**Kick-off: lidar vacuum-and-mop robot with self-emptying tower**

Our customer is a brand that sells only online, to households with hard floors and rugs. Its buyers want clean floors without handling dust every day. We will build 100,000 sets a year. The set retails at €299, so factory cost should be about €95.

**Robot**
- Runs 2 hours on a charge, at 0.25 m/s or more.
- Sealed suction of at least 2,400 Pa; carries 0.3 l of water for mopping.
- Passes under furniture with 105 mm of clearance and between chair legs 400 mm apart.
- Crosses door sills 15 mm high.

**Tower**
- Charges and empties the robot unattended, even when it parks 5 mm off centre.
- Holds at least 2.5 l of dust, and the owner must be able to dispose of it without raising any.
- Stands against a wall, no more than 250 mm wide and 420 mm high when closed.
- Runs from a European 230 V two-pin socket and may draw 800 W while emptying.

**Both**
- Together no more than 6 kg, shipped in one carton that goes by parcel and must survive a 0.8 m drop.
- Owners replace worn parts themselves, with one screwdriver at most. A robot sent back for a worn brush costs us the margin on several sales.
- Indoor use, with dust, hair, pets and children about. Household appliance safety to IEC 60335 applies.

**Our shop**
We are an injection moulder with a hand assembly line. Our presses can't draw a part deeper than 225 mm. Assemblers work with electric screwdrivers and small hand presses, so every joint must suit those. Motors, sensors and electronic modules can be bought in.

# The design

## What the floor and the parcel ask

The full robot weighs about 2.9 kg, or 28 N. I allow 0.1 N·m per wheel for carpet: 0.1 / 0.033 m gives 3 N each. A stalled wheel at 0.4 N·m pushes 12 N, so bumper and turret may meet 24 N.

In the tower, the emptying motor weighs 1 kg. If the packing yields 20 mm in a 0.8 m drop, the motor sees 40 g on average, about 400 N, and up to twice that at the peak. The motor's 18 kPa of suction also acts on everything between bag and fan.

## Emptying without a ramp

The tower could suck through the robot's floor, but then a plate must reach under the robot. That plate fills the carton, and a wet mop drives over it. I put the port in the robot's rear instead, 31 mm above the floor, facing a concave bay.

A silicone bellows presses a lip 44 mm wide on the 26 mm port. At 5 mm off centre it still overlaps the port's edge by 22 - 13 - 5 = 4 mm. The charging contacts are 14 mm wide for the same reason.

Dust bin and water tank form one box that pulls out at the rear. A bin lifted out through the deck would need a hinged cover as well, and its port would still have to face the tower.

## Keeping the nose down

The box sits behind the wheel axle. Its water pulls the tail down with 0.32 kg × 90 mm = 29 kg·mm. Battery and main board therefore go to the front, stacked under the deck. That isn't quite enough: I estimate that the full robot would balance about 2 mm behind its axle. A sintered steel block of 38 × 35 × 20.5 mm, 0.18 kg at 103 mm ahead, moves this to about 4 mm ahead. That leaves 28 × 4 / 126 = 0.9 N on the caster, to be measured. Steel powder presses to shape with both screw holes, so the block needs no machining.

## Height and sills

The lidar must look over the deck, which lies at 73.5 mm. It scans through slots from 77 to 84.5 mm under a fixed cap, and the top comes to 94 mm. An uncovered head would save a few millimetres that 105 mm doesn't ask for, and furniture would strike the spinning part.

The bumper's lower edge is at 17.8 mm, so a 15 mm sill passes beneath. Behind it, the belly, caster fork, roller guard and mop plate all have ramps that lift the robot on.

## Wheels that follow the floor

A wheel on a vertical slide needs guides that collect hair. I let the gear case be the suspension arm, pivoting about its motor's axis. It is 57.2 mm long and swings 26 degrees, which gives 25 mm of drop.

The spring pulls 22 N at a height of 22.5 mm above the pivot: 22 × 22.5 / 57.2 = 8.6 N at the wheel. That is less than the empty robot rests on each wheel, about 10 N, so on a level floor the arm lies on its upper stop, which sets the ride height. The margin is thin and has to be tested when the robot brakes or backs.

Four stages of 12 to 32 teeth give 50.6 to 1. If only half of the motor's 5 W reaches the hub at 87 rpm, that is 2.5 / 9.1 = 0.27 N·m against the 0.1 needed. At the 0.4 N·m peak the last mesh carries 0.4 / 0.0128 = 31 N. With a form factor of 0.3 that makes 31 / (4.2 × 0.8 × 0.3) = 31 MPa, about half of acetal's yield. Two bronze bushes, 14.8 mm between centres, carry the axle. The tooth force puts 31 × 19.2 / 14.8 = 40 N on the one beside the gear, or 2.5 MPa.

The cost aim decides the motors: brushed ones with a magnetic encoder, not brushless. It also makes the side brush share the wheels' pinion and cluster gear, so one mould for each serves three drives.

## Roller and side brush

The roller floats on a pivoted carrier and can rise about 5 mm over rugs. Its 10 W motor turns it through 7.5 to 1, at about 1,270 rpm. Half of that power gives 5 / 133 = 0.038 N·m, a quarter under the 0.05 I want at full speed, so it will slow on thick pile. It needs a motor of 0.05 × 133 / 0.5 = 13 W.

The side brush needs 0.02 N·m at 160 rpm. Half of its 1 W motor gives 0.5 / 16.6 = 0.03.

## A tower taller than our presses

At 376 mm the tower is too deep for one moulding, so its skin splits at 172 mm. The lower half holds fan and mains, and the upper half the bag.

Bag and fan could stand side by side. In 250 mm, a 125 mm fan housing and the dust pipe leave a bag about 80 mm wide, and a second sealed duct has to join the two. Stacked, the fan draws straight through the bag chamber's floor.

I choose a bag over a cyclone cup because a cup is emptied in a cloud of dust. The 3 l bag has a card collar that slides into a holder. A switch under the collar breaks the fan relay's circuit when there is no bag.

Suction holds the lid shut: 18 kPa over 0.035 m² is 630 N. It therefore needs no latch, but does need ribs 13 mm deep. Strength and sag of these and of the chamber's 2.6 mm walls must still be calculated.

The dust pipe is 237 mm long, beyond our presses' draw, so it is sawn from extruded square tube.

## Materials at this volume

Nearly every shell is moulded ABS with walls of about 2 mm, drafted and screwed. A tower skin of 0.8 mm steel would weigh 0.27 m² × 0.8 × 7.85 = 1.7 kg. In 2.3 mm ABS it is 0.65 kg, and the extra kilogram would break the 6 kg limit.

The chassis, which carries battery and boards, is flame-retardant PC-ABS. The tower's shells and fan housing are flame-retardant too. Gears and caster fork are acetal, which runs dry on steel but needs grease between gears.

Lidar, both fans, pump, battery and the 30 W supply are bought. The emptying motor draws 750 / 230 = 3.3 A, more than a flat 2.5 A plug may carry, so it gets a 10 A two-pin plug.

## Wires, assembly and service

Wires run outside the box's bay, with slack at the arms, carrier and bumper. The rear loom lies in a groove of the deck. Three leads to the top have loops, so they are plugged in while the top is held 90 mm up.

The wheel arms, roller module and brush drive are built first and laid into the chassis. Then come fan, weight and main board, the top, the bumper, the battery and bottom cover, and last the roller, side brush, mop and box. The tower is built upward from its sole.

The owner reaches roller and mop plate by pulling off snapped parts. The side brush has one screw, and the battery lies behind that brush and six more. The bag, the bin's filter and the motor filter lift out, and the exhaust filter lies under a cover with two screws on the tower's back.

## Check against the brief

- **Run time, 2 h:** to be tested in a quiet setting, missed at full suction. The battery holds 14.4 × 3.2 = 46 Wh, or 23 W for 2 hours, and the fan alone can take 20. At full suction the robot draws about 3 A, or 14.4 × 3 × 2 = 86 Wh in 2 hours. That needs about twice the cells, so I ask the customer whether 2 hours in the quiet setting will do.
- **Speed:** met, 0.30 m/s at 87 rpm.
- **Suction:** 2,700 Pa at the fan; losses up to the roller to be tested.
- **Water:** narrowly met on paper, not shown until measured. The tank holds 0.33 l to the brim, at the dust bin's expense. Its valve lies about 5 mm above its floor and would leave some 0.03 l behind, so a silicone pickup on the valve draws from 0.7 mm above the floor, where about 0.01 l stays. Less 0.01 l of air under the lid, that leaves 0.33 - 0.01 - 0.01 = 0.31 l.
- **Clearances:** met, 94 mm high and 342 mm across, about 350 with the side brush.
- **Sills:** a 15 mm sill passes under the bumper; the climb is to be tested.
- **Parking 5 mm off:** the lip covers the port, and the pins' centres stay 7 - 5 = 2 mm inside their contacts; seal and charging are to be tested.
- **Dust:** met, 3 l. Clean disposal is missed: the bag's collar stays open when lifted out. It needs a shutter, then a test.
- **Tower:** size met, 224 mm wide and 376 mm high. Standing flush against a wall is missed: cord, exhaust slots and open lid need about 25 mm behind it. Two spacers of that depth, moulded on the lower shell's back, keep the gap at a plain wall. They begin 125 mm above the floor, so a skirting board takes its own thickness from the gap at cord and exhaust: they must move down to the cord's height.
- **Mass:** met by estimate, 5.4 kg without packing; to be weighed.
- **Mains:** met, 230 V and at most 788 W. An 800 W motor would use up the limit alone, and the 24 V supply adds to it. The tower's motor therefore takes at most 750 W, tolerance included: 750 + 30 / 0.8 = 788 W. Whether it empties the bin is to be tested.
- **Drop and IEC 60335:** to be tested, once packing and carton are drawn. Top shell and bottom cover, beside charging contacts and battery, are plain ABS and need a flame-retardant grade.
- **Owner's repairs:** partly missed. Roller, side brush, mop, battery, bag and three filters need a screwdriver at most, but the tyres lie behind the shells. Each wheel must come out from below as one unit with its arm, spring and housing, by screws and a plug; how the chassis opens for that unit and holds it has to be worked out. The caster, clipped inside, must snap in from below. Inside the tower the exhaust filter would be out of reach too, so it lies outside the slotted wall, which stays as a finger guard. Its cover takes 9 mm of the gap behind the tower.
- **Cost:** not costed; it must be, against €95, before release. Brushed motors, shared gears and moulded shells serve it.
- **Our shop:** depth met, about 200 mm at most against 225. Joints partly missed: tank lid, fascia and bumper windows are welded, many small parts glued. Other joints, or tools for these, must be settled.

Weak spots that stay open:
- Only about 0.24 l of the 0.35 l bin lies ahead of its filter, so the robot must empty often; I ask the customer about that too.
- The side brush's tufts touch the roller's bristles and the caster; if they tangle, they must be shorter.
- The bin lid has no hinge and can be mislaid; it needs a strap.
- The lever switches are glued; if the bond fails in tests, they need clips.
- The spring's lug on the wheel arm and the turret's thin rear posts need load tests.

## What holds up release

The removable wheel units, the snap-in caster, the bag's shutter, the lower place of the tower's spacers, the 13 W roller motor, the bin lid's strap and the flame-retardant grade for top shell and bottom cover aren't yet in the model that follows. They hold up its release, as do the costing, the joints that don't suit our shop, and the customer's answers on run time and bin size.

design.py (build123d, millimetres) builds the pieces and their assembly, and ends with product, the parts list, where each made piece names the folder of its shop programs. Its other words: bodies: what moves as one, the first standing still; joins: how the copies of a body hold; joints: a tree, each at 0 in the pose drawn; stops: copies that meet at the end of a range; couples: gears, screws, belts and cables; followers: pushed along until they touch; rolls: how it runs on the floor; springs: their two ends; cables: drawn only; order: each copy with the way it comes from, and how far; show: about six seconds of the product at work; along: threaded on before the wire is fixed; bends: pressed aside as the other moves; limbs: a latch, tab or flap that bends as part of its piece; yearly: how many are made in a year; spec: the ratings, loads, sizes and flows of such a product; drives: what moves each axis; tools: tool points with their payload. Part 1 of 5:

FILE: design.py
"""Lidar vacuum-and-mop robot, parked at its self-emptying tower.

The origin lies on the floor under the robot's centre. The robot faces -y, its left is +x, and the tower stands at +y.
A bearing is an angle about z from the robot's nose toward its left.
"""

from math import acos, atan2, cos, degrees, hypot, pi, radians, sin, sqrt, tan

from build123d import *


# ---- mouldings and screws
WALL, THIN, DRAFT = 2.0, 1.6, 0.6
CORNER, ROOT, SHUT_OFF = 1.0, 0.6, 3.5  # radii inside a corner of two walls and at the foot of a rib; the lean of an edge where a mould's halves shut on each other
BIG, SMALL = 2.9, 2.2  # thread-forming screws
PILOT = {BIG: 2.4, SMALL: 1.8}
CLEAR = {BIG: 3.2, SMALL: 2.5}
BOSS = {BIG: 6.0, SMALL: 4.6}
HEAD = {BIG: (5.5, 2.4), SMALL: (4.2, 1.8)}  # across, high
TIGHT, KNURLED, PIN_TIGHT = 0.08, 0.04, 0.03  # interference of a bush or plug, of a knurled shaft, and of a 2 mm pin; bushes and pins are also shut in at both ends
GLUE = 0.06  # play of a glued seat

# ---- the robot's skin
LIP_R, HEIGHT = 171, 94
FLANK_R, FLANK_Z, LEAN = 167.5, 20, 0.055  # the flank's radius at that height; it leans in as it rises
RIM_Z, RIM_R = 76, 157.5
DECK_Z, COVER_R = 73.5, 156
COVER_Z = DECK_Z - WALL
CEILING = COVER_Z - 2.2
SKIRT_Z, SKIRT_END, BAND_Z = 16, 97, 63
BUMPER_Z, BUMPER_END, BUMPER_TRAVEL, BUMPER_SWAY, BUMPER_WALL = 19.6, 94.5, 4, 2, 2.4
LIP_Z, LIP_BLEND, LIP_END = 25, 79, 85
STRIP_Z, STRIP_SCREW_R = 17.8, 167
STRIP_SCREWS = [-77 + 22 * k for k in range(8)]  # bearings
WINDOW_W, WINDOW_H, WINDOW_Z, WINDOWS = 66, 20.5, 48, (0, -65)
VENT_BEARING, VENT_D, VENT_PITCH, VENT_Z, VENT_COLUMNS, VENT_ROWS = 115, 2, 4.8, 24, 13, 8
TURRET_Y, TURRET_R, POST_R, POST_W = -29, 37, 35.5, 4
SLOT_Z0, SLOT_Z1 = 77, 84.5
PAD_Y, PAD_L, PAD_W, KEY_X = -100, 44, 16, 11

# ---- chassis
UNDER, FLOOR, LEDGE = 11.6, 14, 20
TRAY_R, LEDGE_R, SILL_R = 151.6, 159, 165
INNER_WALLS = [(30, 40), (50, 72), (76, 86), (-40, -30), (-86, -79)]  # bearings; they stand behind the bumper and carry the deck
SHELL_SCREWS = [(s * x, y) for x, y in ((76, -122), (108, -74), (95, 17), (95, 106)) for s in (1, -1)]
SHELL_SEAT = 58
COVER_SCREWS = [(s * x, y) for x, y in ((100, -100), (116, 100)) for s in (1, -1)]
COVER_SEAT = 64
DOOR_SCREWS = [(108, -92), (14, -95), (-20, -92), (-112, -85), (-33, -140), (33, -140)]
DOOR_T, DOOR_BACK, CHASSIS_GATE = 2, -56.5, (20, -58)
NOSE_R, NOSE_Z = 160, 17.1  # the bottom cover's ramp, which lifts the nose over any sill that passes under the bumper
BATTERY_AT, BATTERY_L, BATTERY_W = (57.5, -96.6), 69, 37  # four 18650 cells, two by two
LEAD_AT, LEAD_LOOP = (96, -92), 16.4  # the battery's lead lies in a loop here, so that the pack is unplugged outside its bay
BOARD_Z, BOARD_SCREWS = 55, [(-68, -77), (14, -80), (-29, -119), (33, -126)]
KEYBOARD_Z, KEYBOARD_SCREWS = 62.6, [(-27, PAD_Y), (27, PAD_Y)]
CLIFF_R, CLIFFS, CLIFF_Z, SENSOR_HOLE, SENSOR_T = 140, (22, -22, 63, -63), 20, 9, 1.0
SENSOR_R, SENSOR_Z = 158, 50  # face of the boards behind the bumper's windows
SPEAKER_AT = (-20, -68)
WEIGHT_Y, WEIGHT_Z, WEIGHT_SIZE, WEIGHT_H, WEIGHT_CORNER = -103, 29.5, (38, 35), 20.5, 3  # the counterweight
WEIGHT_SCREW, WEIGHT_HOLE, WEIGHT_SEAT_D, WEIGHT_SEAT, WEIGHT_LEAD_IN = 8, 3.4, 6.3, 3, 0.5
PUMP_AT, PUMP_D, NOZZLE_AT = (109, 84), 16, (92, 75)
LEAF_Y, LEAF_Z, LEAF_T, LEAF_H, LEAF_ROOT, LEAF_ARM, LEAF_BEND = -155.6, 38, 0.3, 7, 14, 32.5, 4
LEAF_TAB, LEAF_REACH, LEAF_SCREW = 11.5, 9, (8, -150.5)
BUMP_SWITCHES, BUMP_SWITCH_R, BUMP_SWITCH_Z = (45, -45), 154.1, 30  # both trip after 1.8 of the bumper's travel; a hit on one flank trips only that side's
PEG_X, PEG_Y, PEG_W, PEG_L = 156.6, -4, 3, 5  # the inner front corner of the two pegs by which the bumper floats in the chassis
BIN_SWITCH, BAY_WALL_Z = (44, 17.5, 30), 42
EXHAUST_Y, LOOM_X = 23.5, 90.1  # the wall ahead of the fan's outlet; the wheel looms run outside the bin's bay
CONTACT_X, CONTACT_Z, CONTACT_W, CONTACT_T, CONTACT_H, CONTACT_FOOT, CONTACT_SCREW = 32, 65.3, 14, 0.46, 8.2, 14.5, 10.5

# ---- the rear board with its two homing receivers, and the duct of its loom in the deck
HOMING_Y, HOMING_Z, HOMING_SIZE, HOMING_HOLE, EYE_W, EYE_Z = 136, 65, (40, 20), 16, 19, 70.6
LOOM_WAY, LOOM_Z, LOOM_SLOT = ((0, 121), (52, 10)), 67.6, 3.6

# ---- data sheet of the lever switches: 1.1 of travel to the switching point, and 3.1 beyond it
SWITCH_L, SWITCH_T, SWITCH_FOOT, SWITCH_HOLE, SWITCH_PINS = 12.8, 5.8, 1.5, 3.25, 5
LEVER_AT, LEVER_L = (-5.4, 5.3), 10.8
LEVER_FREE, LEVER_PRESSED, LEVER_HOME = 25.5, 7, 2  # the lever's slopes; it switches at 19 degrees
LEVER_REACH = LEVER_AT[1] + LEVER_L * sin(radians(LEVER_PRESSED)) + 0.15  # from the switch's holes to what presses it

# ---- gears
PINION, WHEEL, FINE, COARSE, SHIFT, BACKLASH = 12, 32, 0.6, 0.8, 0.3, 0.12
STAGE = WHEEL / PINION
STEP = FINE * (PINION + WHEEL) / 2
FACE, FIRST_LEVEL, RISE, CLUSTER_L, LAST_L, GEAR_PIN, PIN_L = 3, 3.6, 3.5, 6.8, 8, 2, 12
CLUSTERS = [((k + 1) * STEP, FIRST_LEVEL + k * RISE) for k in range(3)]  # along the train, above the motor's face
OUTPUT_LEVEL = FIRST_LEVEL + 3 * RISE
CASE_BASE, PIN_SLOT = 1.8, (GEAR_PIN + 0.6, GEAR_PIN + 0.1)

# ---- drive wheels
TRACK, WHEEL_R, WHEEL_W, HUB_R, LUGS = 230, 33, 17, 29, 20
ARM = 3 * STEP + COARSE * (PINION + WHEEL) / 2
ARM_X, ARM_R, ARM_SPLIT, ARM_DEEP, DROP = 124.5, 15.8, 10.9, 19.6, 26
ARM_SCREWS = [(2.5 * STEP, 12), (2.5 * STEP, -12), (-11.8, 0)]
SLEEVE_D, TRUNNION_D, AXLE_D, AXLE_END_D = 28, 7, 4, 3.5
SPRING_R, SPRING_LEAN, SPRING_PIN = 24, 20, 5  # the spring's pin leans back, so that its lever grows as the wheel drops: 8.6 N at the wheel, 7.7 N at full drop
SPRING_X, SPRING_D, SPRING_WIRE, SPRING_ANCHOR, SPRING_POST, LUG_R = 131.3, 8, 0.9, -28, 4.4, 35
SPRING_Y, SPRING_Z = ARM + SPRING_R * sin(radians(SPRING_LEAN)), WHEEL_R + SPRING_R * cos(radians(SPRING_LEAN))
SPRING_L = SPRING_Y - SPRING_PIN / 2 + 0.05 - SPRING_ANCHOR
HOOD_TOP, HOOD_SCREWS = 69.2, [(127, -43), (97.6, -20), (131, 81.6)]
DROP_SWITCH = (130.2, 47.5, HOOD_TOP - SWITCH_T)  # ahead of the arm's lug, which trips it after 22 of the wheel's 25 of drop

# ---- roller
ROLLER_Y, ROLLER_R, BLADE_R, ROLLER_X0, ROLLER_X1, CORE_D = -22, 20, 18.4, -75, 71, 22
ARCH_R, CARRIER_Z, CARRIER_X0, CARRIER_X1 = 23.3, 5.8, -79, 77
PIVOT_Y, PIVOT_Z, PIVOT_D, FLOAT, SADDLES = -70, 35, 4, 6, (-84, 94)
ROLLER_TEETH, ROLLER_SLOPE = (18, 54, 30), 23  # motor pinion, cluster wheel, drive gear
ROLLER_STEP = FINE * (ROLLER_TEETH[0] + ROLLER_TEETH[1]) / 2
ROLLER_TRAIN = ROLLER_STEP + COARSE * (PINION + ROLLER_TEETH[2]) / 2
ROLLER_DEEP, ROLLER_SWING = 12.2, 12  # the roller swings down about its key to come out
ROLLER_KEY, KEY_ARM, KEY_IN, KEY_LAND, KEY_PLAY, KEY_TURN = 7.5, 2.6, 9, 3.5, 0.3, 30  # a cross, which drives by four flanks
CARRIER_SCREWS = [(-14, 45.5), (3.6, 8.8)]  # y, z
THROAT_X0, THROAT_X1, THROAT_Z0, THROAT_Z1, THROAT_Y = -8, 26, 19, 38, 16
GUARD_HOOKS = (-50, 50)

# ---- side brush
BRUSH_AT, BRUSH_REACH, BRUSH_ARM, BRUSH_ANGLE, BRUSH_ARMS = (-90, -96.5), 88, 42, 222, 3
BRUSH_TRAIN, BRUSH_DEEP, BRUSH_CASE_R, BRUSH_STUB = 4 * STEP, 17.9, 12.2, 4.2
BRUSH_TOP = FLOOR + BRUSH_DEEP + THIN
BRUSH_SCREWS = [(10, 14), (10, -14), (40, 14)]  # along and across the train

# ---- caster
CASTER_Y, CASTER_R, CASTER_W, TRAIL, CASTER_ROOF, STEM_TOP = -126, 10, 14, 6, 27, 39
SKID_Z = 2.8  # the fork's cheeks run down to here as ramps ahead of the roller

# ---- bin box, fan and mop
BOX_X, BOX_FRONT, BOX_STEP, BOX_R, BOX_Z0, BOX_Z1, BOX_WALL = 85, 24, (-16, 78), 161.6, FLOOR + 0.05, 60.4, 1.8
DIVIDER = [(30, 41), (15.5, 70)]  # its two bends; it leaves 0.35 l for the dust bin with its filter, and 0.33 l for water
NICHE_X, NICHE_Y, FILTER_X, FILTER_Y, FILTER_T, FILTER_L = 23, 131, -49, 115, 10, 69
FILTER_SEAL_T, FILTER_SEAL_GAP, FILTER_SEAL_W = 4, 2.8, 3.5
FILTER_SEAT, FILTER_WINDOW = FILTER_X - FILTER_T / 2 - FILTER_SEAL_GAP, (BOX_STEP[1] + 6, 144.5)  # the gasket's counter-face, and the opening in it
FASCIA_RIBS = (-76, -50, 50, 76)
INLET_Z0, INLET_Z1, SEAL_T, SEAL_GAP = 25.5, 41, 3, 2.1
FILL_AT, VALVE_X, VALVE_Z = (58, 110), 60, 21.5
PORT_Z, PORT_D, PORT_Y, FLAP_HINGE, FLAP_OPEN = 31, 26, 165.4, (NICHE_Y + 3.4, 44.6), 85
LATCH_Z, LATCH_T, LATCH_W, LATCH_PRESS = 52.8, 1.8, 26, 4.5
FAN_AT, FAN_D, FAN_TOP = (-53, 41), 68, 41
FAN_SCREWS, DUCT_SCREWS = [(-24, 12), (-82, 70)], [(-24, 70), (-82, 12)]
DUCT_X0, DUCT_X1, DUCT_Y0, DUCT_Y1, DUCT_Z0, DUCT_Z1 = -84, -36, 22, 75.6, 42.4, 60
MOP_Y, MOP_R, MOP_Z, CLOTH_T, MOP_HOOK = 52, 146, 3.5, 4, (95, 91)
MOP_RAMP, MOP_RAMP_X = 10, 120
LIDAR_Z, LIDAR_EAR_Z, LIDAR_R = 54, 60, 30

# ---- data sheets of the speaker, the power supply and the cord's bushing
SPEAKER_D = 28  # outside diameter
SPEAKER_H = 5  # depth over all
SPEAKER_RIM = 2  # width of the gasket on the rim
SPEAKER_RIM_H = 0.6  # gasket thickness
SPEAKER_TRAY = 2.6  # basket depth, rim to floor
SPEAKER_FLOOR = 22  # diameter of the basket's floor
SPEAKER_CUP = 13.5  # magnet cup diameter
SPEAKER_VENT = 2.2  # vents in the floor
POWER_SUPPLY_OPEN_L = 76.2  # board length
POWER_SUPPLY_OPEN_W = 50.8  # board width
POWER_SUPPLY_OPEN_H = 25  # height above the board's underside
POWER_SUPPLY_OPEN_PX = 69.9  # between screw holes along the board
POWER_SUPPLY_OPEN_PY = 44.5  # between screw holes across
POWER_SUPPLY_OPEN_HOLE = 3.2  # screw hole
STRAIN_RELIEF_BUSH_HOLE = 11.1  # panel hole, diameter
STRAIN_RELIEF_BUSH_FLATS = 10  # panel hole, across its two flats
STRAIN_RELIEF_BUSH_PANEL = 2.4  # thickest panel; the thinnest is 0.8
STRAIN_RELIEF_BUSH_HEAD = 14.1  # head, largest width
STRAIN_RELIEF_BUSH_HEAD_T = 6.0  # head stands out from the panel
STRAIN_RELIEF_BUSH_LENGTH = 15  # length in all
STRAIN_RELIEF_BUSH_CORD_W = 6  # cord width
STRAIN_RELIEF_BUSH_CORD_H = 6  # cord height; equal to the width if round

# ---- tower
TOWER_W, TOWER_D, TOWER_Y, TOWER_CORNER, TOWER_H, TOWER_WALL, TOWER_DRAFT = 219, 180, 233, 42, 376, 2.3, 0.52
FOOT_H, SOLE_Z, SEAM_Z, PANEL_Z, PANEL_END, BAY_R, SCOOP_SLOPE = 1.5, 4, 172, 117, 203, 170, 24
UPPER_Z, UPPER_SLOPE, NECK_Z, NECK_INSET, LID_Z, LID_OVER = 365, 3, 368.9, 1.3, 373, 2.5
LIGHT_W, LIGHT_H = 30, 5.5
GASKET_T, GASKET_GAP, LID_RIM = 4, 2.7, 14
CHAMBER_Z, CHAMBER_WALL = SEAM_Z + 2.2, 2.6  # chamber and lid bear the fan's 18 kPa
BAG_FLOOR = CHAMBER_Z + 3
HINGE_Y, HINGE_Z, HINGE_X, HINGE_R, KNUCKLE_W, EAR_W, HEEL_T, LID_OPEN = 324.2, 370.5, 40, 2.2, 16, 6, 4, 95
MOTOR_AT, HOUSING_R, HOUSING_Z0, HOUSING_Z1, SHROUD_D, SHROUD_TOP = (6, 256), 54, 52, 162, 96, 170
HOUSING_POSTS = [(40, 228), (40, 284), (-28, 284), (-37, 246)]
RISER_AT, RISER_W, RISER_Z1, ELBOW_TOP, BAG_Z = (-76, 216), 32, 288, 46, 307
ELBOW_FOOT, RISER_FOOT = SOLE_Z + 1.4, ELBOW_TOP + 5.1  # each stands on its foam gasket
ELBOW_SCREWS = [(24, 216), (-60, 240), (-60, 192)]
SOLE_SCREWS = [(s * x, y) for x, y in ((99, 278), (60, 313)) for s in (1, -1)]
FEET = [(s * 80, y) for y in (178, 296) for s in (1, -1)]
PANEL_SCREWS, PANEL_BACK = [(-52, 15), (52, 15)], 180  # x, z
DOCK_BOARD_AT, DOCK_BOARD_SCREWS = (0, 97), [(-42, 97), (42, 97)]  # x, z
PIN_Z, PIN_TIP, PIN_SEAT = 68.5, 162.55, 176  # the charging pins
SUPPLY_AT, SUPPLY_Z = (70.5, 228), 11
SUPPLY_SCREWS = [(SUPPLY_AT[0] + a * POWER_SUPPLY_OPEN_PY / 2, SUPPLY_AT[1] + b * POWER_SUPPLY_OPEN_PX / 2) for a in (1, -1) for b in (1, -1)]
CORD_AT = (30, 22)  # x, z
TONGUE_H, TONGUE_SPAN, WING_LAP = 2.9, 22.4, 11  # the black panel's top edge stands in a groove of the lower shell, and its wings lie on two ribs
BEACON_Z, BEACON_X = 67.5, 1.8  # level with the robot's receivers, one on each side of the panel's vane
SPOUT_W, SPOUT_H, SPOUT_Z, SPOUT_Y = 78, 62, 87, 317.1  # the fan housing's outlet to the rear slots
EXHAUST_SEAT, EXHAUST_SCREWS = TOWER_Y + TOWER_D / 2 + 6.9, [(0, SPOUT_Z - 38), (0, SPOUT_Z + 38)]  # of the cover outside the slots; x, z
SPACER_AT, SPACER_L = (58, 140), 25  # x, z; the open lid reaches 23 behind the tower
MOTOR_LEAD_AT, GROMMET_D = (43, 249), 8


# ======== sketches

def polar(r, bearing, centre=(0, 0)):
    return centre[0] + r * sin(radians(bearing)), centre[1] - r * cos(radians(bearing))


def flank(z):
    """The radius of the robot's side at height z."""
    return FLANK_R - (z - FLANK_Z) * LEAN


def lean(height, draft=DRAFT):
    return abs(height) * tan(radians(draft))


def outline(points, r=0):
    """A face through corners (x, y), rounded by r, or (x, y, radius)."""
    corners = [Vector(p[0], p[1]) for p in points]
    turns = []
    for k, here in enumerate(corners):
        radius = points[k][2] if len(points[k]) > 2 else r
        back, on = (corners[k - 1] - here).normalized(), (corners[(k + 1) % len(corners)] - here).normalized()
        half = acos(max(-1, min(1, back.dot(on)))) / 2
        reach = radius / tan(half)
        turns.append((here + back * reach, here + (back + on).normalized() * (radius / sin(half) - radius) if radius else None, here + on * reach))
    edges = []
    for k, (start, middle, end) in enumerate(turns):
        if middle is not None:
            edges.append(Edge.make_three_point_arc(start, middle, end))
        if (turns[(k + 1) % len(turns)][0] - end).length > 1e-6:
            edges.append(Edge.make_line(end, turns[(k + 1) % len(turns)][0]))
    face = Face(Wire(edges))
    return face if face.normal_at().Z > 0 else -face


def rect(x0, x1, y0, y1, r=0):
    return outline([(x0, y0), (x1, y0), (x1, y1), (x0, y1)], r)


def block(w, h, at=(0, 0), r=0):
    return rect(at[0] - w / 2, at[0] + w / 2, at[1] - h / 2, at[1] + h / 2, r)


def disc(d, at=(0, 0)):
    return Face(Wire.make_circle(d / 2, Plane((at[0], at[1], 0))))


def discs(d, spots):
    return [disc(d, at) for at in spots]


def pill(w, h, at=(0, 0)):
    return block(w, h, at, min(w, h) / 2)


def cross(span, arm, r):
    a, b = span / 2, arm / 2
    return outline([corner for s in (1, -1) for corner in ((s * a, -s * b, r), (s * a, s * b, r), (s * b, s * b, 0), (s * b, s * a, r), (-s * b, s * a, r), (-s * b, s * b, 0))])


def hull(*circles):
    """The face that a band round these circles (x, y, radius), listed anticlockwise, encloses."""
    normals = [atan2(b[1] - a[1], b[0] - a[0]) - acos((a[2] - b[2]) / hypot(b[0] - a[0], b[1] - a[1])) for a, b in zip(circles, circles[1:] + circles[:1])]
    edges = []
    for k, circle in enumerate(circles):
        start, span, following = normals[k - 1], (normals[k] - normals[k - 1]) % (2 * pi), circles[(k + 1) % len(circles)]
        rim = [(c[0] + c[2] * cos(a), c[1] + c[2] * sin(a)) for c, a in ((circle, start), (circle, start + span / 2), (circle, start + span), (following, start + span))]
        edges += [Edge.make_three_point_arc(*rim[:3]), Edge.make_line(*rim[2:])]
    return Face(Wire(edges))


def sector(r0, r1, start, end):
    """Part of a ring about the origin, between two bearings."""
    arcs = [Edge.make_three_point_arc(*(polar(r, a) for a in (start, (start + end) / 2, end))) for r in (r0, r1)]
    face = Face(Wire([*arcs, *(Edge.make_line(polar(r0, a), polar(r1, a)) for a in (start, end))]))
    return face if face.normal_at().Z > 0 else -face


def teeth(module, count, shift=0.0, turned_by=0.0):
    """A spur gear whose flanks are arcs through the 20 degree involute. A tooth lies on +x unless turned by that share of a pitch."""
    pitch, alpha = module * count / 2, radians(20)
    base, tip, root = pitch * cos(alpha), pitch + module * (1 + shift), pitch - module * (1.25 - shift)
    thick = (module * (pi / 2 + 2 * shift * tan(alpha)) - BACKLASH * module) / (2 * pitch)

    def half(r):
        pressure = acos(min(1, base / r))
        return thick + tan(alpha) - alpha - tan(pressure) + pressure

    def spot(r, a):
        return Vector(r * cos(a), r * sin(a))

    foot = max(base, root)
    radii = [foot + (tip - foot) * share for share in (0, 0.4, 1)]
    edges = []
    for k in range(count):
        a, gap = (k + turned_by) * 2 * pi / count, 2 * pi / count
        edges += [Edge.make_three_point_arc(*(spot(r, a + s * half(r)) for r in radii)) for s in (-1, 1)]
        edges.append(Edge.make_line(spot(tip, a - half(tip)), spot(tip, a + half(tip))))
        edges.append(Edge.make_line(spot(root, a + half(foot)), spot(root, a + gap - half(foot))))
        if foot > root:
            edges += [Edge.make_line(spot(root, a + s * half(foot)), spot(foot, a + s * half(foot))) for s in (-1, 1)]
    face = Face(Wire.combine(edges)[0])
    return face if face.normal_at().Z > 0 else -face


# ======== features

PLANES = {"z": (Plane.XY, 1), "x": (Plane.YZ, 1), "y": (Plane.XZ, -1)}  # sketches lie in (x, y), (y, z) and (x, z)


def prism(sketch, start, end, draft=DRAFT, along="z"):
    """The sketch extruded from start, where it is true to size, to end, toward which it narrows by the draft."""
    plane, way = PLANES[along]
    solids = []
    for face in [f for s in (sketch if isinstance(sketch, list) else [sketch]) for f in s.faces()]:
        base, up = Pos(0, 0, way * start) * face, 1 if way * (end - start) > 0 else -1
        solid = extrude(base, abs(end - start), dir=(0, 0, up), mode=Mode.PRIVATE).solid()
        if draft:
            sides = [f for f in solid.faces() if abs(f.normal_at().Z) < 0.5]
            solid = solid.draft(sides, Plane((0, 0, way * start), z_dir=(0, 0, up)), draft)
        solids.append(plane.location * solid)
    return solids


def rim_at(shape, z):
    return shape.edges().filter_by_position(Axis.Z, z - 0.01, z + 0.01)


def cup(sketch, start, end, r=CORNER, draft=DRAFT):
    """A prism whose far end is rounded: the inside or the outside of a moulding's floor."""
    return [solid.fillet(r, rim_at(solid, end)) for solid in prism(sketch, start, end, draft)]


def footed(sketch, root, tip, r=CORNER):
    """Walls, ribs or posts that stand on a floor at root, with a fillet all round the foot."""
    floor = prism(block(900, 900), root, root - (1 if tip > root else -1), 0)[0]
    walls = [(wall + floor).solid() for wall in prism(sketch, root, tip)]
    return [(wall.fillet(r, [edge for edge in rim_at(wall, root) if edge.length < 899]) - floor).solid() for wall in walls]


def rounded(sketch, r):
    """The sketch with its sharp corners rounded."""
    face = sketch.faces()[0]
    edges = face.outer_wire().order_edges()
    kinks = [edge @ 0 for before, edge in zip(edges[-1:] + edges[:-1], edges) if (before % 1).get_angle(edge % 0) > 45]
    return face.fillet_2d(r, [v for v in face.vertices() if any((Vector(v) - kink).length < 0.01 for kink in kinks)])


def spun(profile, along="z", at=(0, 0), start=0, end=360):
    """A profile of (radius, height) or (radius, height, corner radius) revolved about an axis through at."""
    section = Rot(0, 0, start - 90) * (Plane.XZ * outline(profile))
    solid = revolve(section, Axis.Z, end - start, mode=Mode.PRIVATE).solid()
    if end - start == 360:
        solid = Rot(0, 0, 173) * solid  # the seam lies at the back
    return {"z": Pos(*at, 0), "x": Pos(0, *at) * Rot(0, 90, 0), "y": Pos(at[0], 0, at[1]) * Rot(-90, 0, 0)}[along] * solid


def pad(*args, **words):
    add(prism(*args, **words))


def pocket(*args, **words):
    add(prism(*args, **words), mode=Mode.SUBTRACT)


def drill(d, spots, start, end, along="z"):
    pocket(discs(d, spots), start, end, 0, along)


def core_out(d, spots, start, end, along="z"):
    """Deep holes, which narrow from their mouths by the draft of their core pins."""
    pocket(discs(d, spots), start, end, along=along)


def rod(d, spots, start, end, along="z"):
    pad(discs(d, spots), start, end, 0, along)


def turn(*args, **words):
    add(spun(*args, **words))


def groove(*args, **words):
    add(spun(*args, **words), mode=Mode.SUBTRACT)


def bosses(spots, root, tip, screw, along="z", sunk=0.4):
    """Screw bosses that stand on a wall at root; their pilot holes have a lead-in and end just inside the wall."""
    way, r = (1 if tip > root else -1), PILOT[screw] / 2
    pad(discs(BOSS[screw] + 2 * lean(tip - root), spots), root, tip, along=along)
    add([spun([(0, tip), (r + 0.3, tip), (r, tip - 0.4 * way), (r - lean(abs(tip - root) + sunk), root - sunk * way), (0, root - sunk * way)], along, at) for at in spots], mode=Mode.SUBTRACT)


def pedestals(spots, under, top, screw):
    """Tall bosses, cored from beneath the floor."""
    shoulder = top - 8
    pad(discs(9.4, spots), under + 1, shoulder)
    pocket(discs(6, spots), under, shoulder - 1.8)
    bosses(spots, shoulder, top, screw)


def countersinks(spots, face, back, screw):
    way, r = (1 if back > face else -1), HEAD[screw][0] / 2
    add([spun([(0, face), (r + 0.1, face), (CLEAR[screw] / 2, face + way * (r + 0.1 - CLEAR[screw] / 2)), (CLEAR[screw] / 2, back), (0, back)], at=at) for at in spots], mode=Mode.SUBTRACT)


def cone(inset, z0=0, z1=90):
    """All that lies more than inset inside the robot's flank."""
    return spun([(0, z0), (flank(z0) - inset, z0), (flank(z1) - inset, z1), (0, z1)])


def both(spots):
    return [(s * x, y) for s in (1, -1) for x, y in spots]


def switch_seat(root, seat):
    """Two posts with pegs for a lever switch that lies about the origin."""
    holes = both([(SWITCH_HOLE, 0)])
    return prism(discs(3.8, holes), root, seat) + prism(discs(2 - GLUE, holes), seat, seat + 5, 0)


def sided(points, side):
    return [(side * p[0], *p[1:]) for p in points]


TURRET_SCREWS = [polar(45, a, (0, TURRET_Y)) for a in (0, 120, 240)]
LIDAR_SCREWS = [polar(47, a, (0, TURRET_Y)) for a in (45, 140, 220, 315)]
WEIGHT_SCREWS = both([(WEIGHT_SCREW, WEIGHT_Y)])
BRUSH_MOTOR_AT = (BRUSH_AT[0] + BRUSH_TRAIN, BRUSH_AT[1])
BRUSH_HOLES = [(BRUSH_MOTOR_AT[0] - u, BRUSH_MOTOR_AT[1] + v) for u, v in BRUSH_SCREWS]
CHAMBER_SCREWS = [polar(HOUSING_R + 5, a, MOTOR_AT) for a in (45, 135, 225, 315)]
STOP_Y = ARM + (ARM_R - (WHEEL_R - FLOOR) * cos(radians(DROP))) / sin(radians(DROP))  # the floor's edge that a dropped arm meets


# ======== the robot's body

def wheel_well(side, grown=0.0):
    """The inside of a wheel's well, which the wheel housing continues."""
    g = grown
    r, nook = 1.4 + g, CORNER * (g > 1)
    return outline(sided([(105 - g, -35.5 - g, r), (148.4 + g, -35.5 - g, 3 + g), (148.4 + g, 56 + g, r), (139.4 + g, 56 + g, nook), (139.4 + g, 74.4 + g, r),
                          (124.2 - g, 74.4 + g, r), (124.2 - g, 39.8 + g, nook), (105 - g, 39.8 + g, r)], side))


def arm_seats(side):
    """The arm's two pivot seats, which are split between chassis and wheel housing."""
    return prism(disc(SLEEVE_D + 0.4, (ARM, WHEEL_R)), side * 119, side * 126, 0, "x") + prism(disc(TRUNNION_D + 0.4, (ARM, WHEEL_R)), side * 138, side * 143, 0, "x")


def bin_bay():
    return cup(rect(-BOX_X - 0.6, BOX_X + 0.6, 100, 260), 44, FLOOR)


TRAY_SIDE = [(0, UNDER), (TRAY_R - 3.7, UNDER), (TRAY_R - 0.3, UNDER + 3.4), (TRAY_R, LEDGE, CORNER), (LEDGE_R, LEDGE)]  # it leans enough for the mould to shut on it in the bin's bay


def peg_notch(side):
    """The room of a bumper peg. The spring presses the pegs along the two slants, which centre the bumper."""
    front, back, floor = PEG_Y - 0.05, PEG_Y + PEG_L + BUMPER_TRAVEL + 0.05, PEG_X - BUMPER_SWAY - 0.05
    return outline(sided([(PEG_X, front), (170, front), (170, back), (floor, back), (floor, front + BUMPER_SWAY)], side))


def battery_bay(grown=0.0):
    """The pack's room, and the niche for the loop of its lead."""
    return [block(w + 2 * grown, h + 2 * grown, middle, 2 + grown) for w, h, middle in ((BATTERY_L + 1.8, BATTERY_W + 1.8, BATTERY_AT), (16, 24, (LEAD_AT[0] - 4.6, LEAD_AT[1])))]


def make_chassis():
    tray = spun([(0, FLOOR), (TRAY_R - 1.8, FLOOR), (TRAY_R - 1, FLOOR + 2), (TRAY_R - 1, CEILING), (0, CEILING)])  # what stands on the floor ends within the tray's wall
    with BuildPart() as chassis:
        turn([*TRAY_SIDE, (LEDGE_R - 0.1, LEDGE + WALL), (TRAY_R - 1.9, LEDGE + WALL), (TRAY_R - 2.1, FLOOR + 2), (TRAY_R - 4.1, FLOOR), (0, FLOOR)])
        pad(sector(LEDGE_R - 2, SILL_R, SKIRT_END + 1, 359 - SKIRT_END), LEDGE, LEDGE + WALL, 0)
        add(footed(sector(155.2, 157, -70, 70), LEDGE + WALL, 28.4))
        add(footed([sector(154.9, 157.4, *span) for span in INNER_WALLS], LEDGE + WALL, CEILING - 0.1))
        pad([rect(s * 157, s * 161.4, PEG_Y - 5, PEG_Y + PEG_L + 9) for s in (1, -1)], LEDGE, LEDGE + WALL, 0)
        pocket([peg_notch(s) for s in (1, -1)], LEDGE, LEDGE + WALL, 0)
        # bay of the bin box, and the seat of the switch that senses it
        bay_walls = [rect(BOX_X + 0.1, BOX_X + 2.3, BOX_FRONT - 2.6, 122.5), rect(-BOX_X - 2.3, -BOX_X - 0.1, BOX_STEP[1] - 2, 122.5), rect(68, BOX_X + 1, BOX_FRONT - 2.6, BOX_FRONT - 0.4)]
        add([wall & tray for wall in footed(bay_walls, FLOOR, BAY_WALL_Z)])
        add(footed(rect(36, 52, BOX_FRONT - 2.6, BOX_FRONT - 0.4), FLOOR, BIN_SWITCH[2] - 6))
        add([Pos(*BIN_SWITCH[:2]) * post for post in switch_seat(FLOOR, BIN_SWITCH[2])])
        # walls round the fan's outlet: with the top shell's they shut the exhaust in, from there to the right-hand vents
        add(footed(outline([(-89.5, 44.3), (-87.3, 44.3), (-86.2, 52), (-86.2, 78), (-88.4, 78), (-88.4, 52)]), FLOOR, BAY_WALL_Z))
        pad(rect(-89.4, -87.4, EXHAUST_Y, 45), FLOOR, 20.8)
        pad(rect(-104.2, -85, EXHAUST_Y - 1.3, EXHAUST_Y + 1.3), FLOOR, WHEEL_R)
        pad(rect(-99.9, -90.1, 17, EXHAUST_Y), FLOOR, SHELL_SEAT)
        pad(rect(-102.9, -85.3, EXHAUST_Y - 1.05, EXHAUST_Y + 1.05), WHEEL_R, CEILING - 0.1)
        pocket(block(3.6, 6, (-LOOM_X, EXHAUST_Y)), CEILING, CEILING - 6.4)
        add(bin_bay(), mode=Mode.SUBTRACT)
        for side in (1, -1):  # wheel wells
            walls = wheel_well(side, WALL)
            pad(walls, LEDGE + 1, WHEEL_R)
            add(footed(wheel_well(side, WALL - lean(WALL - 1)), LEDGE + WALL, WHEEL_R)[0] & prism(disc(400) - disc(2 * TRAY_R - 3), LEDGE, WHEEL_R, 0)[0])
            add(footed(wheel_well(side, WALL + lean(LEDGE + 1 - FLOOR)), FLOOR, LEDGE + 1)[0] & tray)
            pad(walls - disc(2 * TRAY_R - 9), LEDGE + 1, UNDER)
            pocket(wheel_well(side, 0.15), WHEEL_R, FLOOR)
            pocket(wheel_well(side, -0.1) & rect(-200, 200, -50, STOP_Y), FLOOR, UNDER, 0)
            add(arm_seats(side), mode=Mode.SUBTRACT)
        bosses(both(HOOD_SCREWS[:2]), FLOOR, WHEEL_R, BIG)
        bosses(both(HOOD_SCREWS[2:]), LEDGE + WALL, WHEEL_R, BIG)
        # roller bay, with the saddles of the carrier's pivot and the rib that it rests on
        pocket(outline([(-87, ROLLER_Y - 29.4), (74, ROLLER_Y - 29.4), (74, -59), (94, -59), (94, 11), (64, 11), (64, 7), (-87, 7)], 1.8), FLOOR, UNDER, 0)
        pad([block(2.2, 10, (x, PIVOT_Y)) for x in SADDLES], FLOOR, PIVOT_Z + 2.4)
        pad([block(6, 1.8, (x + (x > 0) * 7 - 3.5, PIVOT_Y)) for x in SADDLES], FLOOR, PIVOT_Z - 4)
        for x in SADDLES:
            pocket(outline([(PIVOT_Y - 2.3, PIVOT_Z + 4, 0), (PIVOT_Y - 2.15, PIVOT_Z - 2.15, 2), (PIVOT_Y + 2.15, PIVOT_Z - 2.15, 2), (PIVOT_Y + 2.3, PIVOT_Z + 4, 0)]), x - 1.5, x + 1.5, 0, "x")
        pad(rect(THROAT_X0, THROAT_X1, 7.4, 9), FLOOR, THROAT_Z0 - 1.8)
        # webs where a boss or wall stands too near another for the mould's steel
        pad(rect(-11, 11, -152, -145) & disc(2 * TRAY_R - 3.4), FLOOR, CASTER_ROOF)
        pad([disc(5, (20.6, -116.2)), disc(2, (93.8, -75.6))], FLOOR, CASTER_ROOF)
        pad([face & disc(2 * TRAY_R - 3.4) for face in discs(8, both([(78.5, -126)]))], FLOOR, LEDGE + WALL)
        # battery bay, open from below
        add(footed(battery_bay(WALL), FLOOR, UNDER + BATTERY_W + 2.4))
        add(cup(battery_bay(), UNDER, UNDER + BATTERY_W + 0.4), mode=Mode.SUBTRACT)
        pocket(block(6.4, 14, (LEAD_AT[0] - 1.5, LEAD_AT[1] + 4), 1), UNDER + BATTERY_W + 3, UNDER + BATTERY_W, 0)
        # caster well, with the counterweight's bosses on its back
        turn([(0, FLOOR - 1), (24, FLOOR - 1), (24, FLOOR), (22.8, FLOOR, CORNER), (22.5, CASTER_ROOF + WALL, 3), (4.2, CASTER_ROOF + WALL, CORNER), (4, STEM_TOP - 3), (0, STEM_TOP - 3)], at=(0, CASTER_Y))
        groove([(0, UNDER), (20.9, UNDER), (20.5, CASTER_ROOF, 1.5), (2.5, CASTER_ROOF), (2.1, CASTER_ROOF + 0.4), (2.1, STEM_TOP), (0, STEM_TOP)], at=(0, CASTER_Y))
        bosses(WEIGHT_SCREWS, FLOOR, WEIGHT_Z + WEIGHT_SEAT, BIG)
        # wells of the shell screws
        add([well & tray for well in footed(discs(11.2, SHELL_SCREWS), FLOOR, SHELL_SEAT)])
        pocket(discs(7.8, SHELL_SCREWS), UNDER, SHELL_SEAT - WALL)
        drill(CLEAR[BIG], SHELL_SCREWS, SHELL_SEAT - WALL, SHELL_SEAT)
        pedestals(BOARD_SCREWS, UNDER, BOARD_Z, BIG)
        pedestals(DUCT_SCREWS, UNDER, DUCT_Z0, BIG)
        bosses(FAN_SCREWS, FLOOR, 23, BIG)
        pad(discs(BOSS[BIG], DOOR_SCREWS), FLOOR, FLOOR + 8.5)
        core_out(PILOT[BIG], DOOR_SCREWS, UNDER, FLOOR + 7)
        # side brush drive
        drill(14, [BRUSH_AT], UNDER, FLOOR)
        countersinks(BRUSH_HOLES, UNDER, FLOOR, SMALL)
        with Locations([Rot(0, 0, a) for a in CLIFFS]):
            pocket(block(10.1, 6.1, (0, -CLIFF_R), 1.5), FLOOR, UNDER, 0)
            bosses([(-SENSOR_HOLE, -CLIFF_R)], FLOOR, CLIFF_Z, SMALL)
            pad(disc(3.8, (SENSOR_HOLE, -CLIFF_R)), FLOOR, CLIFF_Z)
            rod(2.1, [(SENSOR_HOLE, -CLIFF_R)], CLIFF_Z, CLIFF_Z + 2)
        # seats of the bumper's spring and switches
        pad(discs(BOSS[SMALL] + 0.4, both([LEAF_SCREW])), LEDGE, LEAF_Z)
        core_out(PILOT[SMALL], both([LEAF_SCREW]), LEAF_Z, LEAF_Z - 15)
        add([Rot(0, 0, a) * Pos(0, -BUMP_SWITCH_R) * post for a in BUMP_SWITCHES for post in switch_seat(LEDGE + WALL, BUMP_SWITCH_Z)])
        # speaker, water parts and mop
        pad(disc(SPEAKER_D + 3.4, SPEAKER_AT), FLOOR, FLOOR + 4)
        drill(SPEAKER_D + 0.2, [SPEAKER_AT], FLOOR + 1, FLOOR + 4)
        drill(SPEAKER_D - 2 * SPEAKER_RIM, [SPEAKER_AT], FLOOR, FLOOR + 1)  # room for the cone's stroke
        drill(3.2, [SPEAKER_AT] + [polar(4.9 * ring, 60 * k / ring, SPEAKER_AT) for ring in (1, 2) for k in range(6 * ring)], UNDER, FLOOR)
        add(footed(disc(PUMP_D + 3.6, PUMP_AT), FLOOR, FLOOR + 14))
        pocket(disc(PUMP_D - TIGHT + 2 * lean(14), PUMP_AT), FLOOR + 14, FLOOR)
        pad(disc(3.4, NOZZLE_AT), FLOOR, FLOOR + 7)
        core_out(1.5, [NOZZLE_AT], UNDER, FLOOR + 7)
        pad(disc(6.4, (VALVE_X, 13)), FLOOR, VALVE_Z - 4)
        drill(3 + GLUE, [(VALVE_X, 13)], VALVE_Z - 4, FLOOR - 0.4)
        pocket([block(3.6, 10.6, at) for at in both([MOP_HOOK])], FLOOR, UNDER, 0)
    return chassis.part


def make_counterweight():
    """It keeps the nose down when the tank is full. Two straight sockets seat it on the chassis' bosses."""
    holes, r = both([(WEIGHT_SCREW, 0)]), WEIGHT_SEAT_D / 2
    with BuildPart() as weight:
        pad(block(*WEIGHT_SIZE, r=WEIGHT_CORNER), 0, WEIGHT_H, 0)
        drill(WEIGHT_HOLE, holes, 0, WEIGHT_H)
        for hole in holes:
            groove([(0, 0), (r + WEIGHT_LEAD_IN, 0), (r, WEIGHT_LEAD_IN), (r, WEIGHT_SEAT), (0, WEIGHT_SEAT)], at=hole)
    return weight.part


def door_outline():
    return outline([(-170, -78), (-100, -78), (-88, DOOR_BACK), (72, DOOR_BACK), (72, -61), (96, -61), (100, -73), (170, -73), (170, -170), (-170, -170)])


def make_bottom_cover():
    """The belly: a ramp at the nose, and a low one at the back that leads on to the roller guard's."""
    low, edge = UNDER - DOOR_T, TRAY_R - 3.2
    with BuildPart() as cover:
        turn([(0, low), (edge, low), (NOSE_R, NOSE_Z - 0.8), (NOSE_R, NOSE_Z), (NOSE_R - 2.6, NOSE_Z), (edge - 0.2, UNDER), (0, UNDER)])
        pad(outline([(DOOR_BACK - 7, low), (DOOR_BACK + 1, low), (DOOR_BACK + 1, low - 1.15)]), -82, 70, 0, "x")
        add(prism(door_outline(), NOSE_Z, low - 2), mode=Mode.INTERSECT)
        drill(42, [(0, CASTER_Y)], UNDER, low)
        drill(19, [SPEAKER_AT], UNDER, low - 2)
        drill(15, [BRUSH_AT], UNDER, UNDER - DOOR_T)
        with Locations([Rot(0, 0, a) for a in CLIFFS[:2]]):
            pocket(block(12, 8, (0, -CLIFF_R), 2), UNDER, UNDER - DOOR_T, 0)
        drill(8, SHELL_SCREWS[:4], UNDER, low)
        drill(7, [CHASSIS_GATE], UNDER, UNDER - 0.6)  # room for the vestige of the chassis' gate
        countersinks(DOOR_SCREWS, UNDER - DOOR_T, UNDER, BIG)
    return cover.part


def vent_pins(side):
    """One flank's field of vent holes, all parallel to the slide that forms them."""
    along = [polar(FLANK_R, VENT_BEARING + degrees((column - (VENT_COLUMNS - 1) / 2) * VENT_PITCH / FLANK_R)) for column in range(VENT_COLUMNS)]
    return [pin for column, (x, y) in enumerate(along)
            for pin in prism(discs(VENT_D, [(y, VENT_Z + (row + column % 2 / 2) * VENT_PITCH) for row in range(VENT_ROWS - column % 2)]), side * (x - 7.5), side * (x + 3), 0, "x")]


def front_half(bearing):
    """All that lies ahead of the plane through the rim at that bearing; its face leans back as it rises."""
    return prism(rect(-250, 250, -250, polar(FLANK_R, bearing)[1]), 0, 90, -DRAFT)


def bin_opening():
    """The bin's opening, and above it a notch for each charging contact and one for the homing window."""
    notch = prism(rect(-CONTACT_W / 2 - 1.2, CONTACT_W / 2 + 1.2, -6, 90), BAND_Z - CONTACT_Z - 1, 1)[0]
    eye = prism(rect(-EYE_W / 2 - 0.1, EYE_W / 2 + 0.1, 161, 260), BAND_Z - 1, EYE_Z)
    return [prism(rect(-BOX_X - 1.4, BOX_X + 1.4, 100, 260), 0, BAND_Z)[0] + [contact_place(s) * notch for s in (1, -1)] + eye]


def loom_groove():
    """It is sunk in the deck and closed by the top cover, so that no wire hangs in the bin's bay; its two ends are open below."""
    return prism(hull(*[(*end, LOOM_SLOT / 2) for end in LOOM_WAY]), COVER_Z, LOOM_Z - 1.4, SHUT_OFF)


def make_top_shell():
    with BuildPart() as shell:
        # rear flank and raised rim
        turn([(flank(SKIRT_Z), SKIRT_Z), (flank(RIM_Z), RIM_Z, 1.2), (RIM_R + 1.5, RIM_Z, 1), (COVER_R + 0.5, DECK_Z), (COVER_R + 0.3, CEILING), (COVER_R + 2.2, CEILING),
              (COVER_R + 2.4, RIM_Z - WALL - 0.8), (COVER_R + 3.2, RIM_Z - WALL), (flank(RIM_Z - WALL) - WALL, RIM_Z - WALL, CORNER), (flank(SKIRT_Z) - WALL, SKIRT_Z)])
        add(front_half(SKIRT_END - 0.2), mode=Mode.SUBTRACT)
        add(bin_opening(), mode=Mode.SUBTRACT)
        # deck, with the lip and the ears that the bumper slides on
        rod(2 * COVER_R + 2, [(0, 0)], CEILING, COVER_Z)
        drill(2 * TURRET_R + 0.6, [(0, TURRET_Y)], CEILING, COVER_Z)
        pad(sector(COVER_R + 0.4, COVER_R + 2.1, -SKIRT_END - 1, SKIRT_END + 1), CEILING, RIM_Z - WALL - 0.3)
        pad([rect(s * (COVER_R + 1), s * 159.6, -6, 10) for s in (1, -1)], CEILING, RIM_Z - WALL - 0.3)
        pocket(pill(PAD_L + 4.6, PAD_W + 4.6, (0, PAD_Y)) + block(7, PAD_W + 6.6, (0, PAD_Y), 1), COVER_Z, CEILING, 0)  # with room for the pad's gate, either way round
        with Locations([contact_place(s) for s in (1, -1)]):  # flat seats and screw bosses of the charging contacts
            pad(rect(-CONTACT_W / 2 - 1, CONTACT_W / 2 + 1, -2, -0.02), 1, CONTACT_H)
            bosses([(0, -CONTACT_SCREW)], CEILING - CONTACT_Z, 0, SMALL, sunk=1.1)
        # seat of the homing board, the vane between its receivers, and the trough of its loom
        bosses(both([(HOMING_HOLE, HOMING_Y)]), CEILING, HOMING_Z + SENSOR_T, SMALL, sunk=1.3)
        pad(rect(-0.65, 0.65, HOMING_Y + 5, 158), CEILING, HOMING_Z + SENSOR_T + 0.2)
        (x0, y0), (x1, y1) = LOOM_WAY
        trough = block(LOOM_SLOT + 3.2, hypot(x1 - x0, y1 - y0) - 26)
        pad(Pos((x0 + x1) / 2, (y0 + y1) / 2) * Rot(0, 0, degrees(atan2(x1 - x0, y0 - y1))) * trough, CEILING, LOOM_Z - 3)
        add(loom_groove(), mode=Mode.SUBTRACT)
        # walls that part the bin's bay from the wiring, and the exhaust from the bumper's room
        inner, outer = BOX_X + 1.5, BOX_X + 3.4
        root, above = RIM_Z - WALL + 0.2, prism(disc(2 * COVER_R + 3), CEILING, RIM_Z, 0)[0]
        walls = prism([rect(inner, outer, 32, 150), rect(-outer, -inner, EXHAUST_Y + 1.3, 150)], root, BAY_WALL_Z + 0.2)
        walls += prism(rect(-outer, -inner, EXHAUST_Y + 1.3, 44), root, FAN_TOP - 1)
        walls += prism(rect(-170, -150.5, EXHAUST_Y + 1, EXHAUST_Y + 3.3), root, LEDGE + WALL + 0.2)
        add([(wall & cone(1)) - above for wall in walls])
        bosses(SHELL_SCREWS, CEILING, SHELL_SEAT, BIG)
        bosses(LIDAR_SCREWS, CEILING, LIDAR_EAR_Z + WALL, BIG, sunk=0.8)
        bosses(KEYBOARD_SCREWS, CEILING, KEYBOARD_Z + 1.6, SMALL)
        pad(discs(8.8, COVER_SCREWS), CEILING, COVER_SEAT)
        pocket(discs(5.6, COVER_SCREWS), COVER_Z, COVER_SEAT + THIN)
        drill(CLEAR[SMALL], COVER_SCREWS, COVER_SEAT, COVER_Z)
        drill(5.6, TURRET_SCREWS, CEILING, COVER_Z)
        # ribs that close the carrier's saddles and end its float
        pad([block(2, 9, (x, PIVOT_Y)) for x in SADDLES], CEILING, PIVOT_Z + 2.5)
        rise = (ROLLER_Y - PIVOT_Y) * sin(radians(FLOAT)) - (PIVOT_Z - ROLLER_R) * cos(radians(FLOAT))
        pad(block(1.8, 10, (52, ROLLER_Y + 1)), CEILING, PIVOT_Z + rise + ARCH_R)
        pad(block(2, 4, (PUMP_AT[0], PUMP_AT[1] + 5.2)), CEILING, FLOOR + 30.1)  # keeps the pump in its cup
        add(vent_pins(1) + vent_pins(-1), mode=Mode.SUBTRACT)
    return shell.part


def contact_place(side):
    """Under the outside of a contact's seat, level with its boss; y points outward."""
    return Rot(0, 0, -side * degrees(atan2(CONTACT_X, 162))) * Pos(0, flank(BAND_Z) + 0.1, CONTACT_Z)


EYE_BACK = 162.9


def make_homing_window():
    """It passes infrared, and fills the notch in the rear band."""
    with BuildPart() as window:
        pad(rect(-EYE_W / 2, EYE_W / 2, BAND_Z, EYE_Z), EYE_BACK, 170, 0, "y")
        add(cone(0), mode=Mode.INTERSECT)
    return window.part


def make_top_cover():
    with BuildPart() as cover:
        turn([(0, COVER_Z), (COVER_R, COVER_Z), (COVER_R - 0.02, DECK_Z - 0.9), (COVER_R - 3, DECK_Z), (0, DECK_Z)])
        groove([(0, COVER_Z), (TURRET_R + 0.3, COVER_Z), (TURRET_R + 0.4, DECK_Z - 0.9), (TURRET_R + 8, DECK_Z), (0, DECK_Z)], at=(0, TURRET_Y))
        pocket(pill(PAD_L + 0.5, PAD_W + 0.5, (0, PAD_Y)), COVER_Z, DECK_Z, 0)
        pocket(pill(PAD_L + 6, PAD_W + 6, (0, PAD_Y)), DECK_Z, DECK_Z - 0.8, 74)
        bosses(COVER_SCREWS + TURRET_SCREWS, COVER_Z, COVER_SEAT + THIN, SMALL, sunk=0)
    return cover.part

def turret_slots():
    """The three slots that the lidar looks through, between posts at the front and on each rear quarter."""
    x, y = polar(POST_R, 120)
    sides = [slot for s in (1, -1) for slot in prism(rect(-45, y - 0.6 * POST_W, SLOT_Z0, SLOT_Z1, 1.5), s * POST_W / 2, s * 45, -DRAFT, "x")]
    return sides + prism(rect(0.4 * POST_W - x, x - 0.4 * POST_W, SLOT_Z0, SLOT_Z1, 1.5), 13, 45, -DRAFT, "y")


def make_turret_cap():
    under, ears = CEILING - 1.8, [(x, y - TURRET_Y) for x, y in TURRET_SCREWS]
    with BuildPart() as cap:
        turn([(0, HEIGHT), (TURRET_R - 2.2, HEIGHT), (TURRET_R - 0.2, HEIGHT - 1.4, 0.8), (TURRET_R, SLOT_Z1 + 0.4), (POST_R, SLOT_Z1 + 0.4), (POST_R, CEILING, CORNER), (TURRET_R + 3, CEILING), (TURRET_R + 3, under),
              (POST_R - 1.8, under), (POST_R - 2.3, HEIGHT - WALL, 1), (0, HEIGHT - WALL)])
        add(turret_slots(), mode=Mode.SUBTRACT)
        with Locations([Rot(0, 0, a) for a in (0, 120, 240)]):
            pad(hull((0, -45, 4.6), (0, -38.8, 4.6)), CEILING, under, 0)
        pad(discs(8.8, ears), under, COVER_SEAT)
        pocket(discs(5.6, ears), CEILING, COVER_SEAT + THIN)
        drill(CLEAR[SMALL], ears, COVER_SEAT, CEILING)
    return cap.part


def make_button_pad():
    """It rests on its two keys with 0.2 of play under the cover; the outer posts land on the board just after the click."""
    flange, board_top = COVER_Z - 0.2, KEYBOARD_Z + 1.6
    with BuildPart() as button:
        pad(pill(PAD_L + 4, PAD_W + 4), flange - 1.2, flange, 0)
        pad(pill(PAD_L, PAD_W), flange, DECK_Z - 0.1, 1)
        pocket(pill(PAD_L - 3, PAD_W - 3), flange - 1.2, DECK_Z - 1.6, 1)
        pad(discs(2.6, both([(KEY_X, 0)])), DECK_Z - 1.6, board_top + 4.3)
        pad(discs(2.2, both([(PAD_L / 2, 0)])), flange - 1.2, board_top + 0.5)
    return button.part


def window_plug(grown=0.0, reach=150):
    return prism(pill(WINDOW_W + 2 * grown, WINDOW_H + 2 * grown, (0, WINDOW_Z)), -reach, -200, 0, "y")[0]


def lip_blends():
    """What the lip loses at each end, where it runs out into the flank."""
    corners = [polar(LIP_R + 0.5, LIP_BLEND), polar(FLANK_R - 0.6, LIP_END + 1), polar(LIP_R + 9, LIP_END + 1), polar(LIP_R + 9, LIP_BLEND)]
    return [outline(sided(corners, s)) for s in (1, -1)]


def make_bumper():
    lip_screws = [polar(STRIP_SCREW_R, a) for a in STRIP_SCREWS]
    with BuildPart() as bumper:
        turn([(flank(BUMPER_Z), BUMPER_Z), (flank(RIM_Z), RIM_Z, 1.2), (RIM_R + 1.5, RIM_Z, 1), (RIM_R - 0.7, RIM_Z - 1.2), (RIM_R - 0.8, RIM_Z - WALL),
              (flank(RIM_Z - WALL) - BUMPER_WALL, RIM_Z - WALL), (flank(BUMPER_Z) - BUMPER_WALL, BUMPER_Z)])
        pocket(rect(-250, 250, polar(FLANK_R, BUMPER_END)[1], 250), 0, 90, -DRAFT)
        lip = prism(sector(FLANK_R - 1, LIP_R + 3, -LIP_END, LIP_END) - lip_blends(), BUMPER_Z, LIP_Z + 1)[0]
        add(lip & spun([(FLANK_R - 0.8, BUMPER_Z), (LIP_R, BUMPER_Z), (LIP_R - 0.1, LIP_Z - 0.6, 1.5), (FLANK_R - 0.8, LIP_Z + 0.3)]))
        for a, b in zip(STRIP_SCREWS, STRIP_SCREWS[1:]):  # the lip is cored between its screws
            pocket(sector(FLANK_R - 0.2, LIP_R - 1.8, a + 1, b - 1), BUMPER_Z, LIP_Z - 2.4, 1)
        pad(discs(BOSS[SMALL], lip_screws), BUMPER_Z, LIP_Z - 1)
        add([s & cone(1) for s in prism(discs(BOSS[SMALL] - 0.1, lip_screws), LIP_Z - 1, 45, 0.6)])
        drill(PILOT[SMALL], lip_screws, BUMPER_Z, LIP_Z - 0.7)
        add([Rot(0, 0, a) * window_plug(0.1) for a in WINDOWS], mode=Mode.SUBTRACT)
        sill = Rot(0, 0, WINDOWS[1]) * (Plane.XZ.offset(159.8) * pill(WINDOW_W + 0.2, WINDOW_H + 0.2, (0, WINDOW_Z)))
        extrude(sill, 15, dir=(-1, 0, 0), mode=Mode.SUBTRACT)  # the side window's opening flares along its slide
    return bumper.part


def make_bumper_strip():
    with BuildPart() as strip:
        pad([sector(COVER_R, LIP_R - 0.3, -LIP_END, LIP_END) - lip_blends(), sector(COVER_R, FLANK_R, -BUMPER_END, BUMPER_END)], BUMPER_Z, STRIP_Z, 1)
        # its two pegs, and room to sway beside the wheel wells
        pad([rect(s * PEG_X, s * (PEG_X + PEG_W), PEG_Y, PEG_Y + PEG_L) for s in (1, -1)], BUMPER_Z, LEDGE + WALL + 0.5, 0)
        pocket(discs(20, both([polar(COVER_R - 8.4, 77.5)])), BUMPER_Z, STRIP_Z, 0)
        countersinks([polar(STRIP_SCREW_R, a) for a in STRIP_SCREWS], STRIP_Z, BUMPER_Z, SMALL)
    return strip.part


def make_bumper_window():
    with BuildPart() as window:
        add((window_plug() & cone(0)) - cone(BUMPER_WALL + 0.5))
        add((window_plug(2) & cone(BUMPER_WALL)) - cone(BUMPER_WALL + 1.2))
        add(window_plug(-1.6) & cone(WALL - 0.2), mode=Mode.SUBTRACT)
        root = -flank(SENSOR_Z) + 1.6
        bosses([(-SENSOR_HOLE, SENSOR_Z)], root, -SENSOR_R, SMALL, "y", sunk=-0.2)
        pad(disc(3.8, (SENSOR_HOLE, SENSOR_Z)), root, -SENSOR_R, along="y")
        rod(2.1, [(SENSOR_HOLE, SENSOR_Z)], -SENSOR_R, 2 - SENSOR_R, "y")
    return window.part


def make_bumper_spring():
    """A leaf with two arms that press the bumper forward; its tab is screwed to the chassis."""
    inner, outer = 4 * LEAF_T, 5 * LEAF_T
    reach = (LEAF_ROOT + LEAF_ARM * cos(radians(LEAF_BEND)), -LEAF_ARM * sin(radians(LEAF_BEND)))
    with BuildPart() as spring:
        line = [(-reach[0], reach[1]), (-LEAF_ROOT, 0), (LEAF_ROOT, 0), reach]
        pad(outline([*line, *[(x, y - LEAF_T) for x, y in reversed(line)]]), -inner - 0.5 - LEAF_H, -inner - 0.5, 0)
        pad(outline([(0, -inner - 0.5), (0, 0, inner), (LEAF_REACH, 0), (LEAF_REACH, LEAF_T), (-LEAF_T, LEAF_T, outer), (-LEAF_T, -inner - 0.5)]), -LEAF_TAB, LEAF_TAB, 0, "x")
        drill(CLEAR[SMALL], both([(LEAF_SCREW[0], LEAF_SCREW[1] - LEAF_Y)]), -1, 1)
    return spring.part


def make_charging_contact():
    """An angle that lies on the rear band; its foot is screwed under the deck, and the lead is soldered to it."""
    t = CONTACT_T
    with BuildPart() as contact:
        pad(outline([(t, CONTACT_H), (0, CONTACT_H), (0, 0, 2 * t), (-CONTACT_FOOT, 0), (-CONTACT_FOOT, -t), (t, -t, 3 * t)]), -CONTACT_W / 2, CONTACT_W / 2, 0, "x")
        drill(CLEAR[SMALL], [(0, -CONTACT_SCREW)], -1, 1)
    return contact.part


def make_cliff_window():
    with BuildPart() as window:
        pad(block(13, 9, r=2), 0, 1.2, 0)
        pad(block(10, 6, r=1.5), 0, -1.8, 1)
        pocket(block(7.6, 3.6, r=0.6), 1.2, 0, 1)
    return window.part


def make_sensor_baffle():
    """It stands between a sensor's lamp and its receiver, and keeps off what the window reflects."""
    with BuildPart() as baffle:
        pad(block(CLIFF_Z - FLOOR, 3.4), 0, 1.5, 0)
    return baffle.part


# ======== gears

def make_motor_pinion():
    with BuildPart() as pinion:
        pad(teeth(FINE, PINION, SHIFT), 0, 4, 0)
        drill(2 - KNURLED, [(0, 0)], 0, 4)
    return pinion.part


def cluster(module, length):
    with BuildPart() as gear:
        pad(teeth(FINE, WHEEL, -SHIFT, 0.5), 0, FACE, 0)
        pad(teeth(module, PINION, SHIFT), FACE, length, 0)
        pocket(disc(14.6) - disc(7.6), 0, 1.2, 0)
        drill(GEAR_PIN + 0.1, [(0, 0)], 0, length)
    return gear.part


def make_cluster_gear():
    return cluster(FINE, CLUSTER_L)


def make_last_cluster_gear():
    return cluster(COARSE, LAST_L)
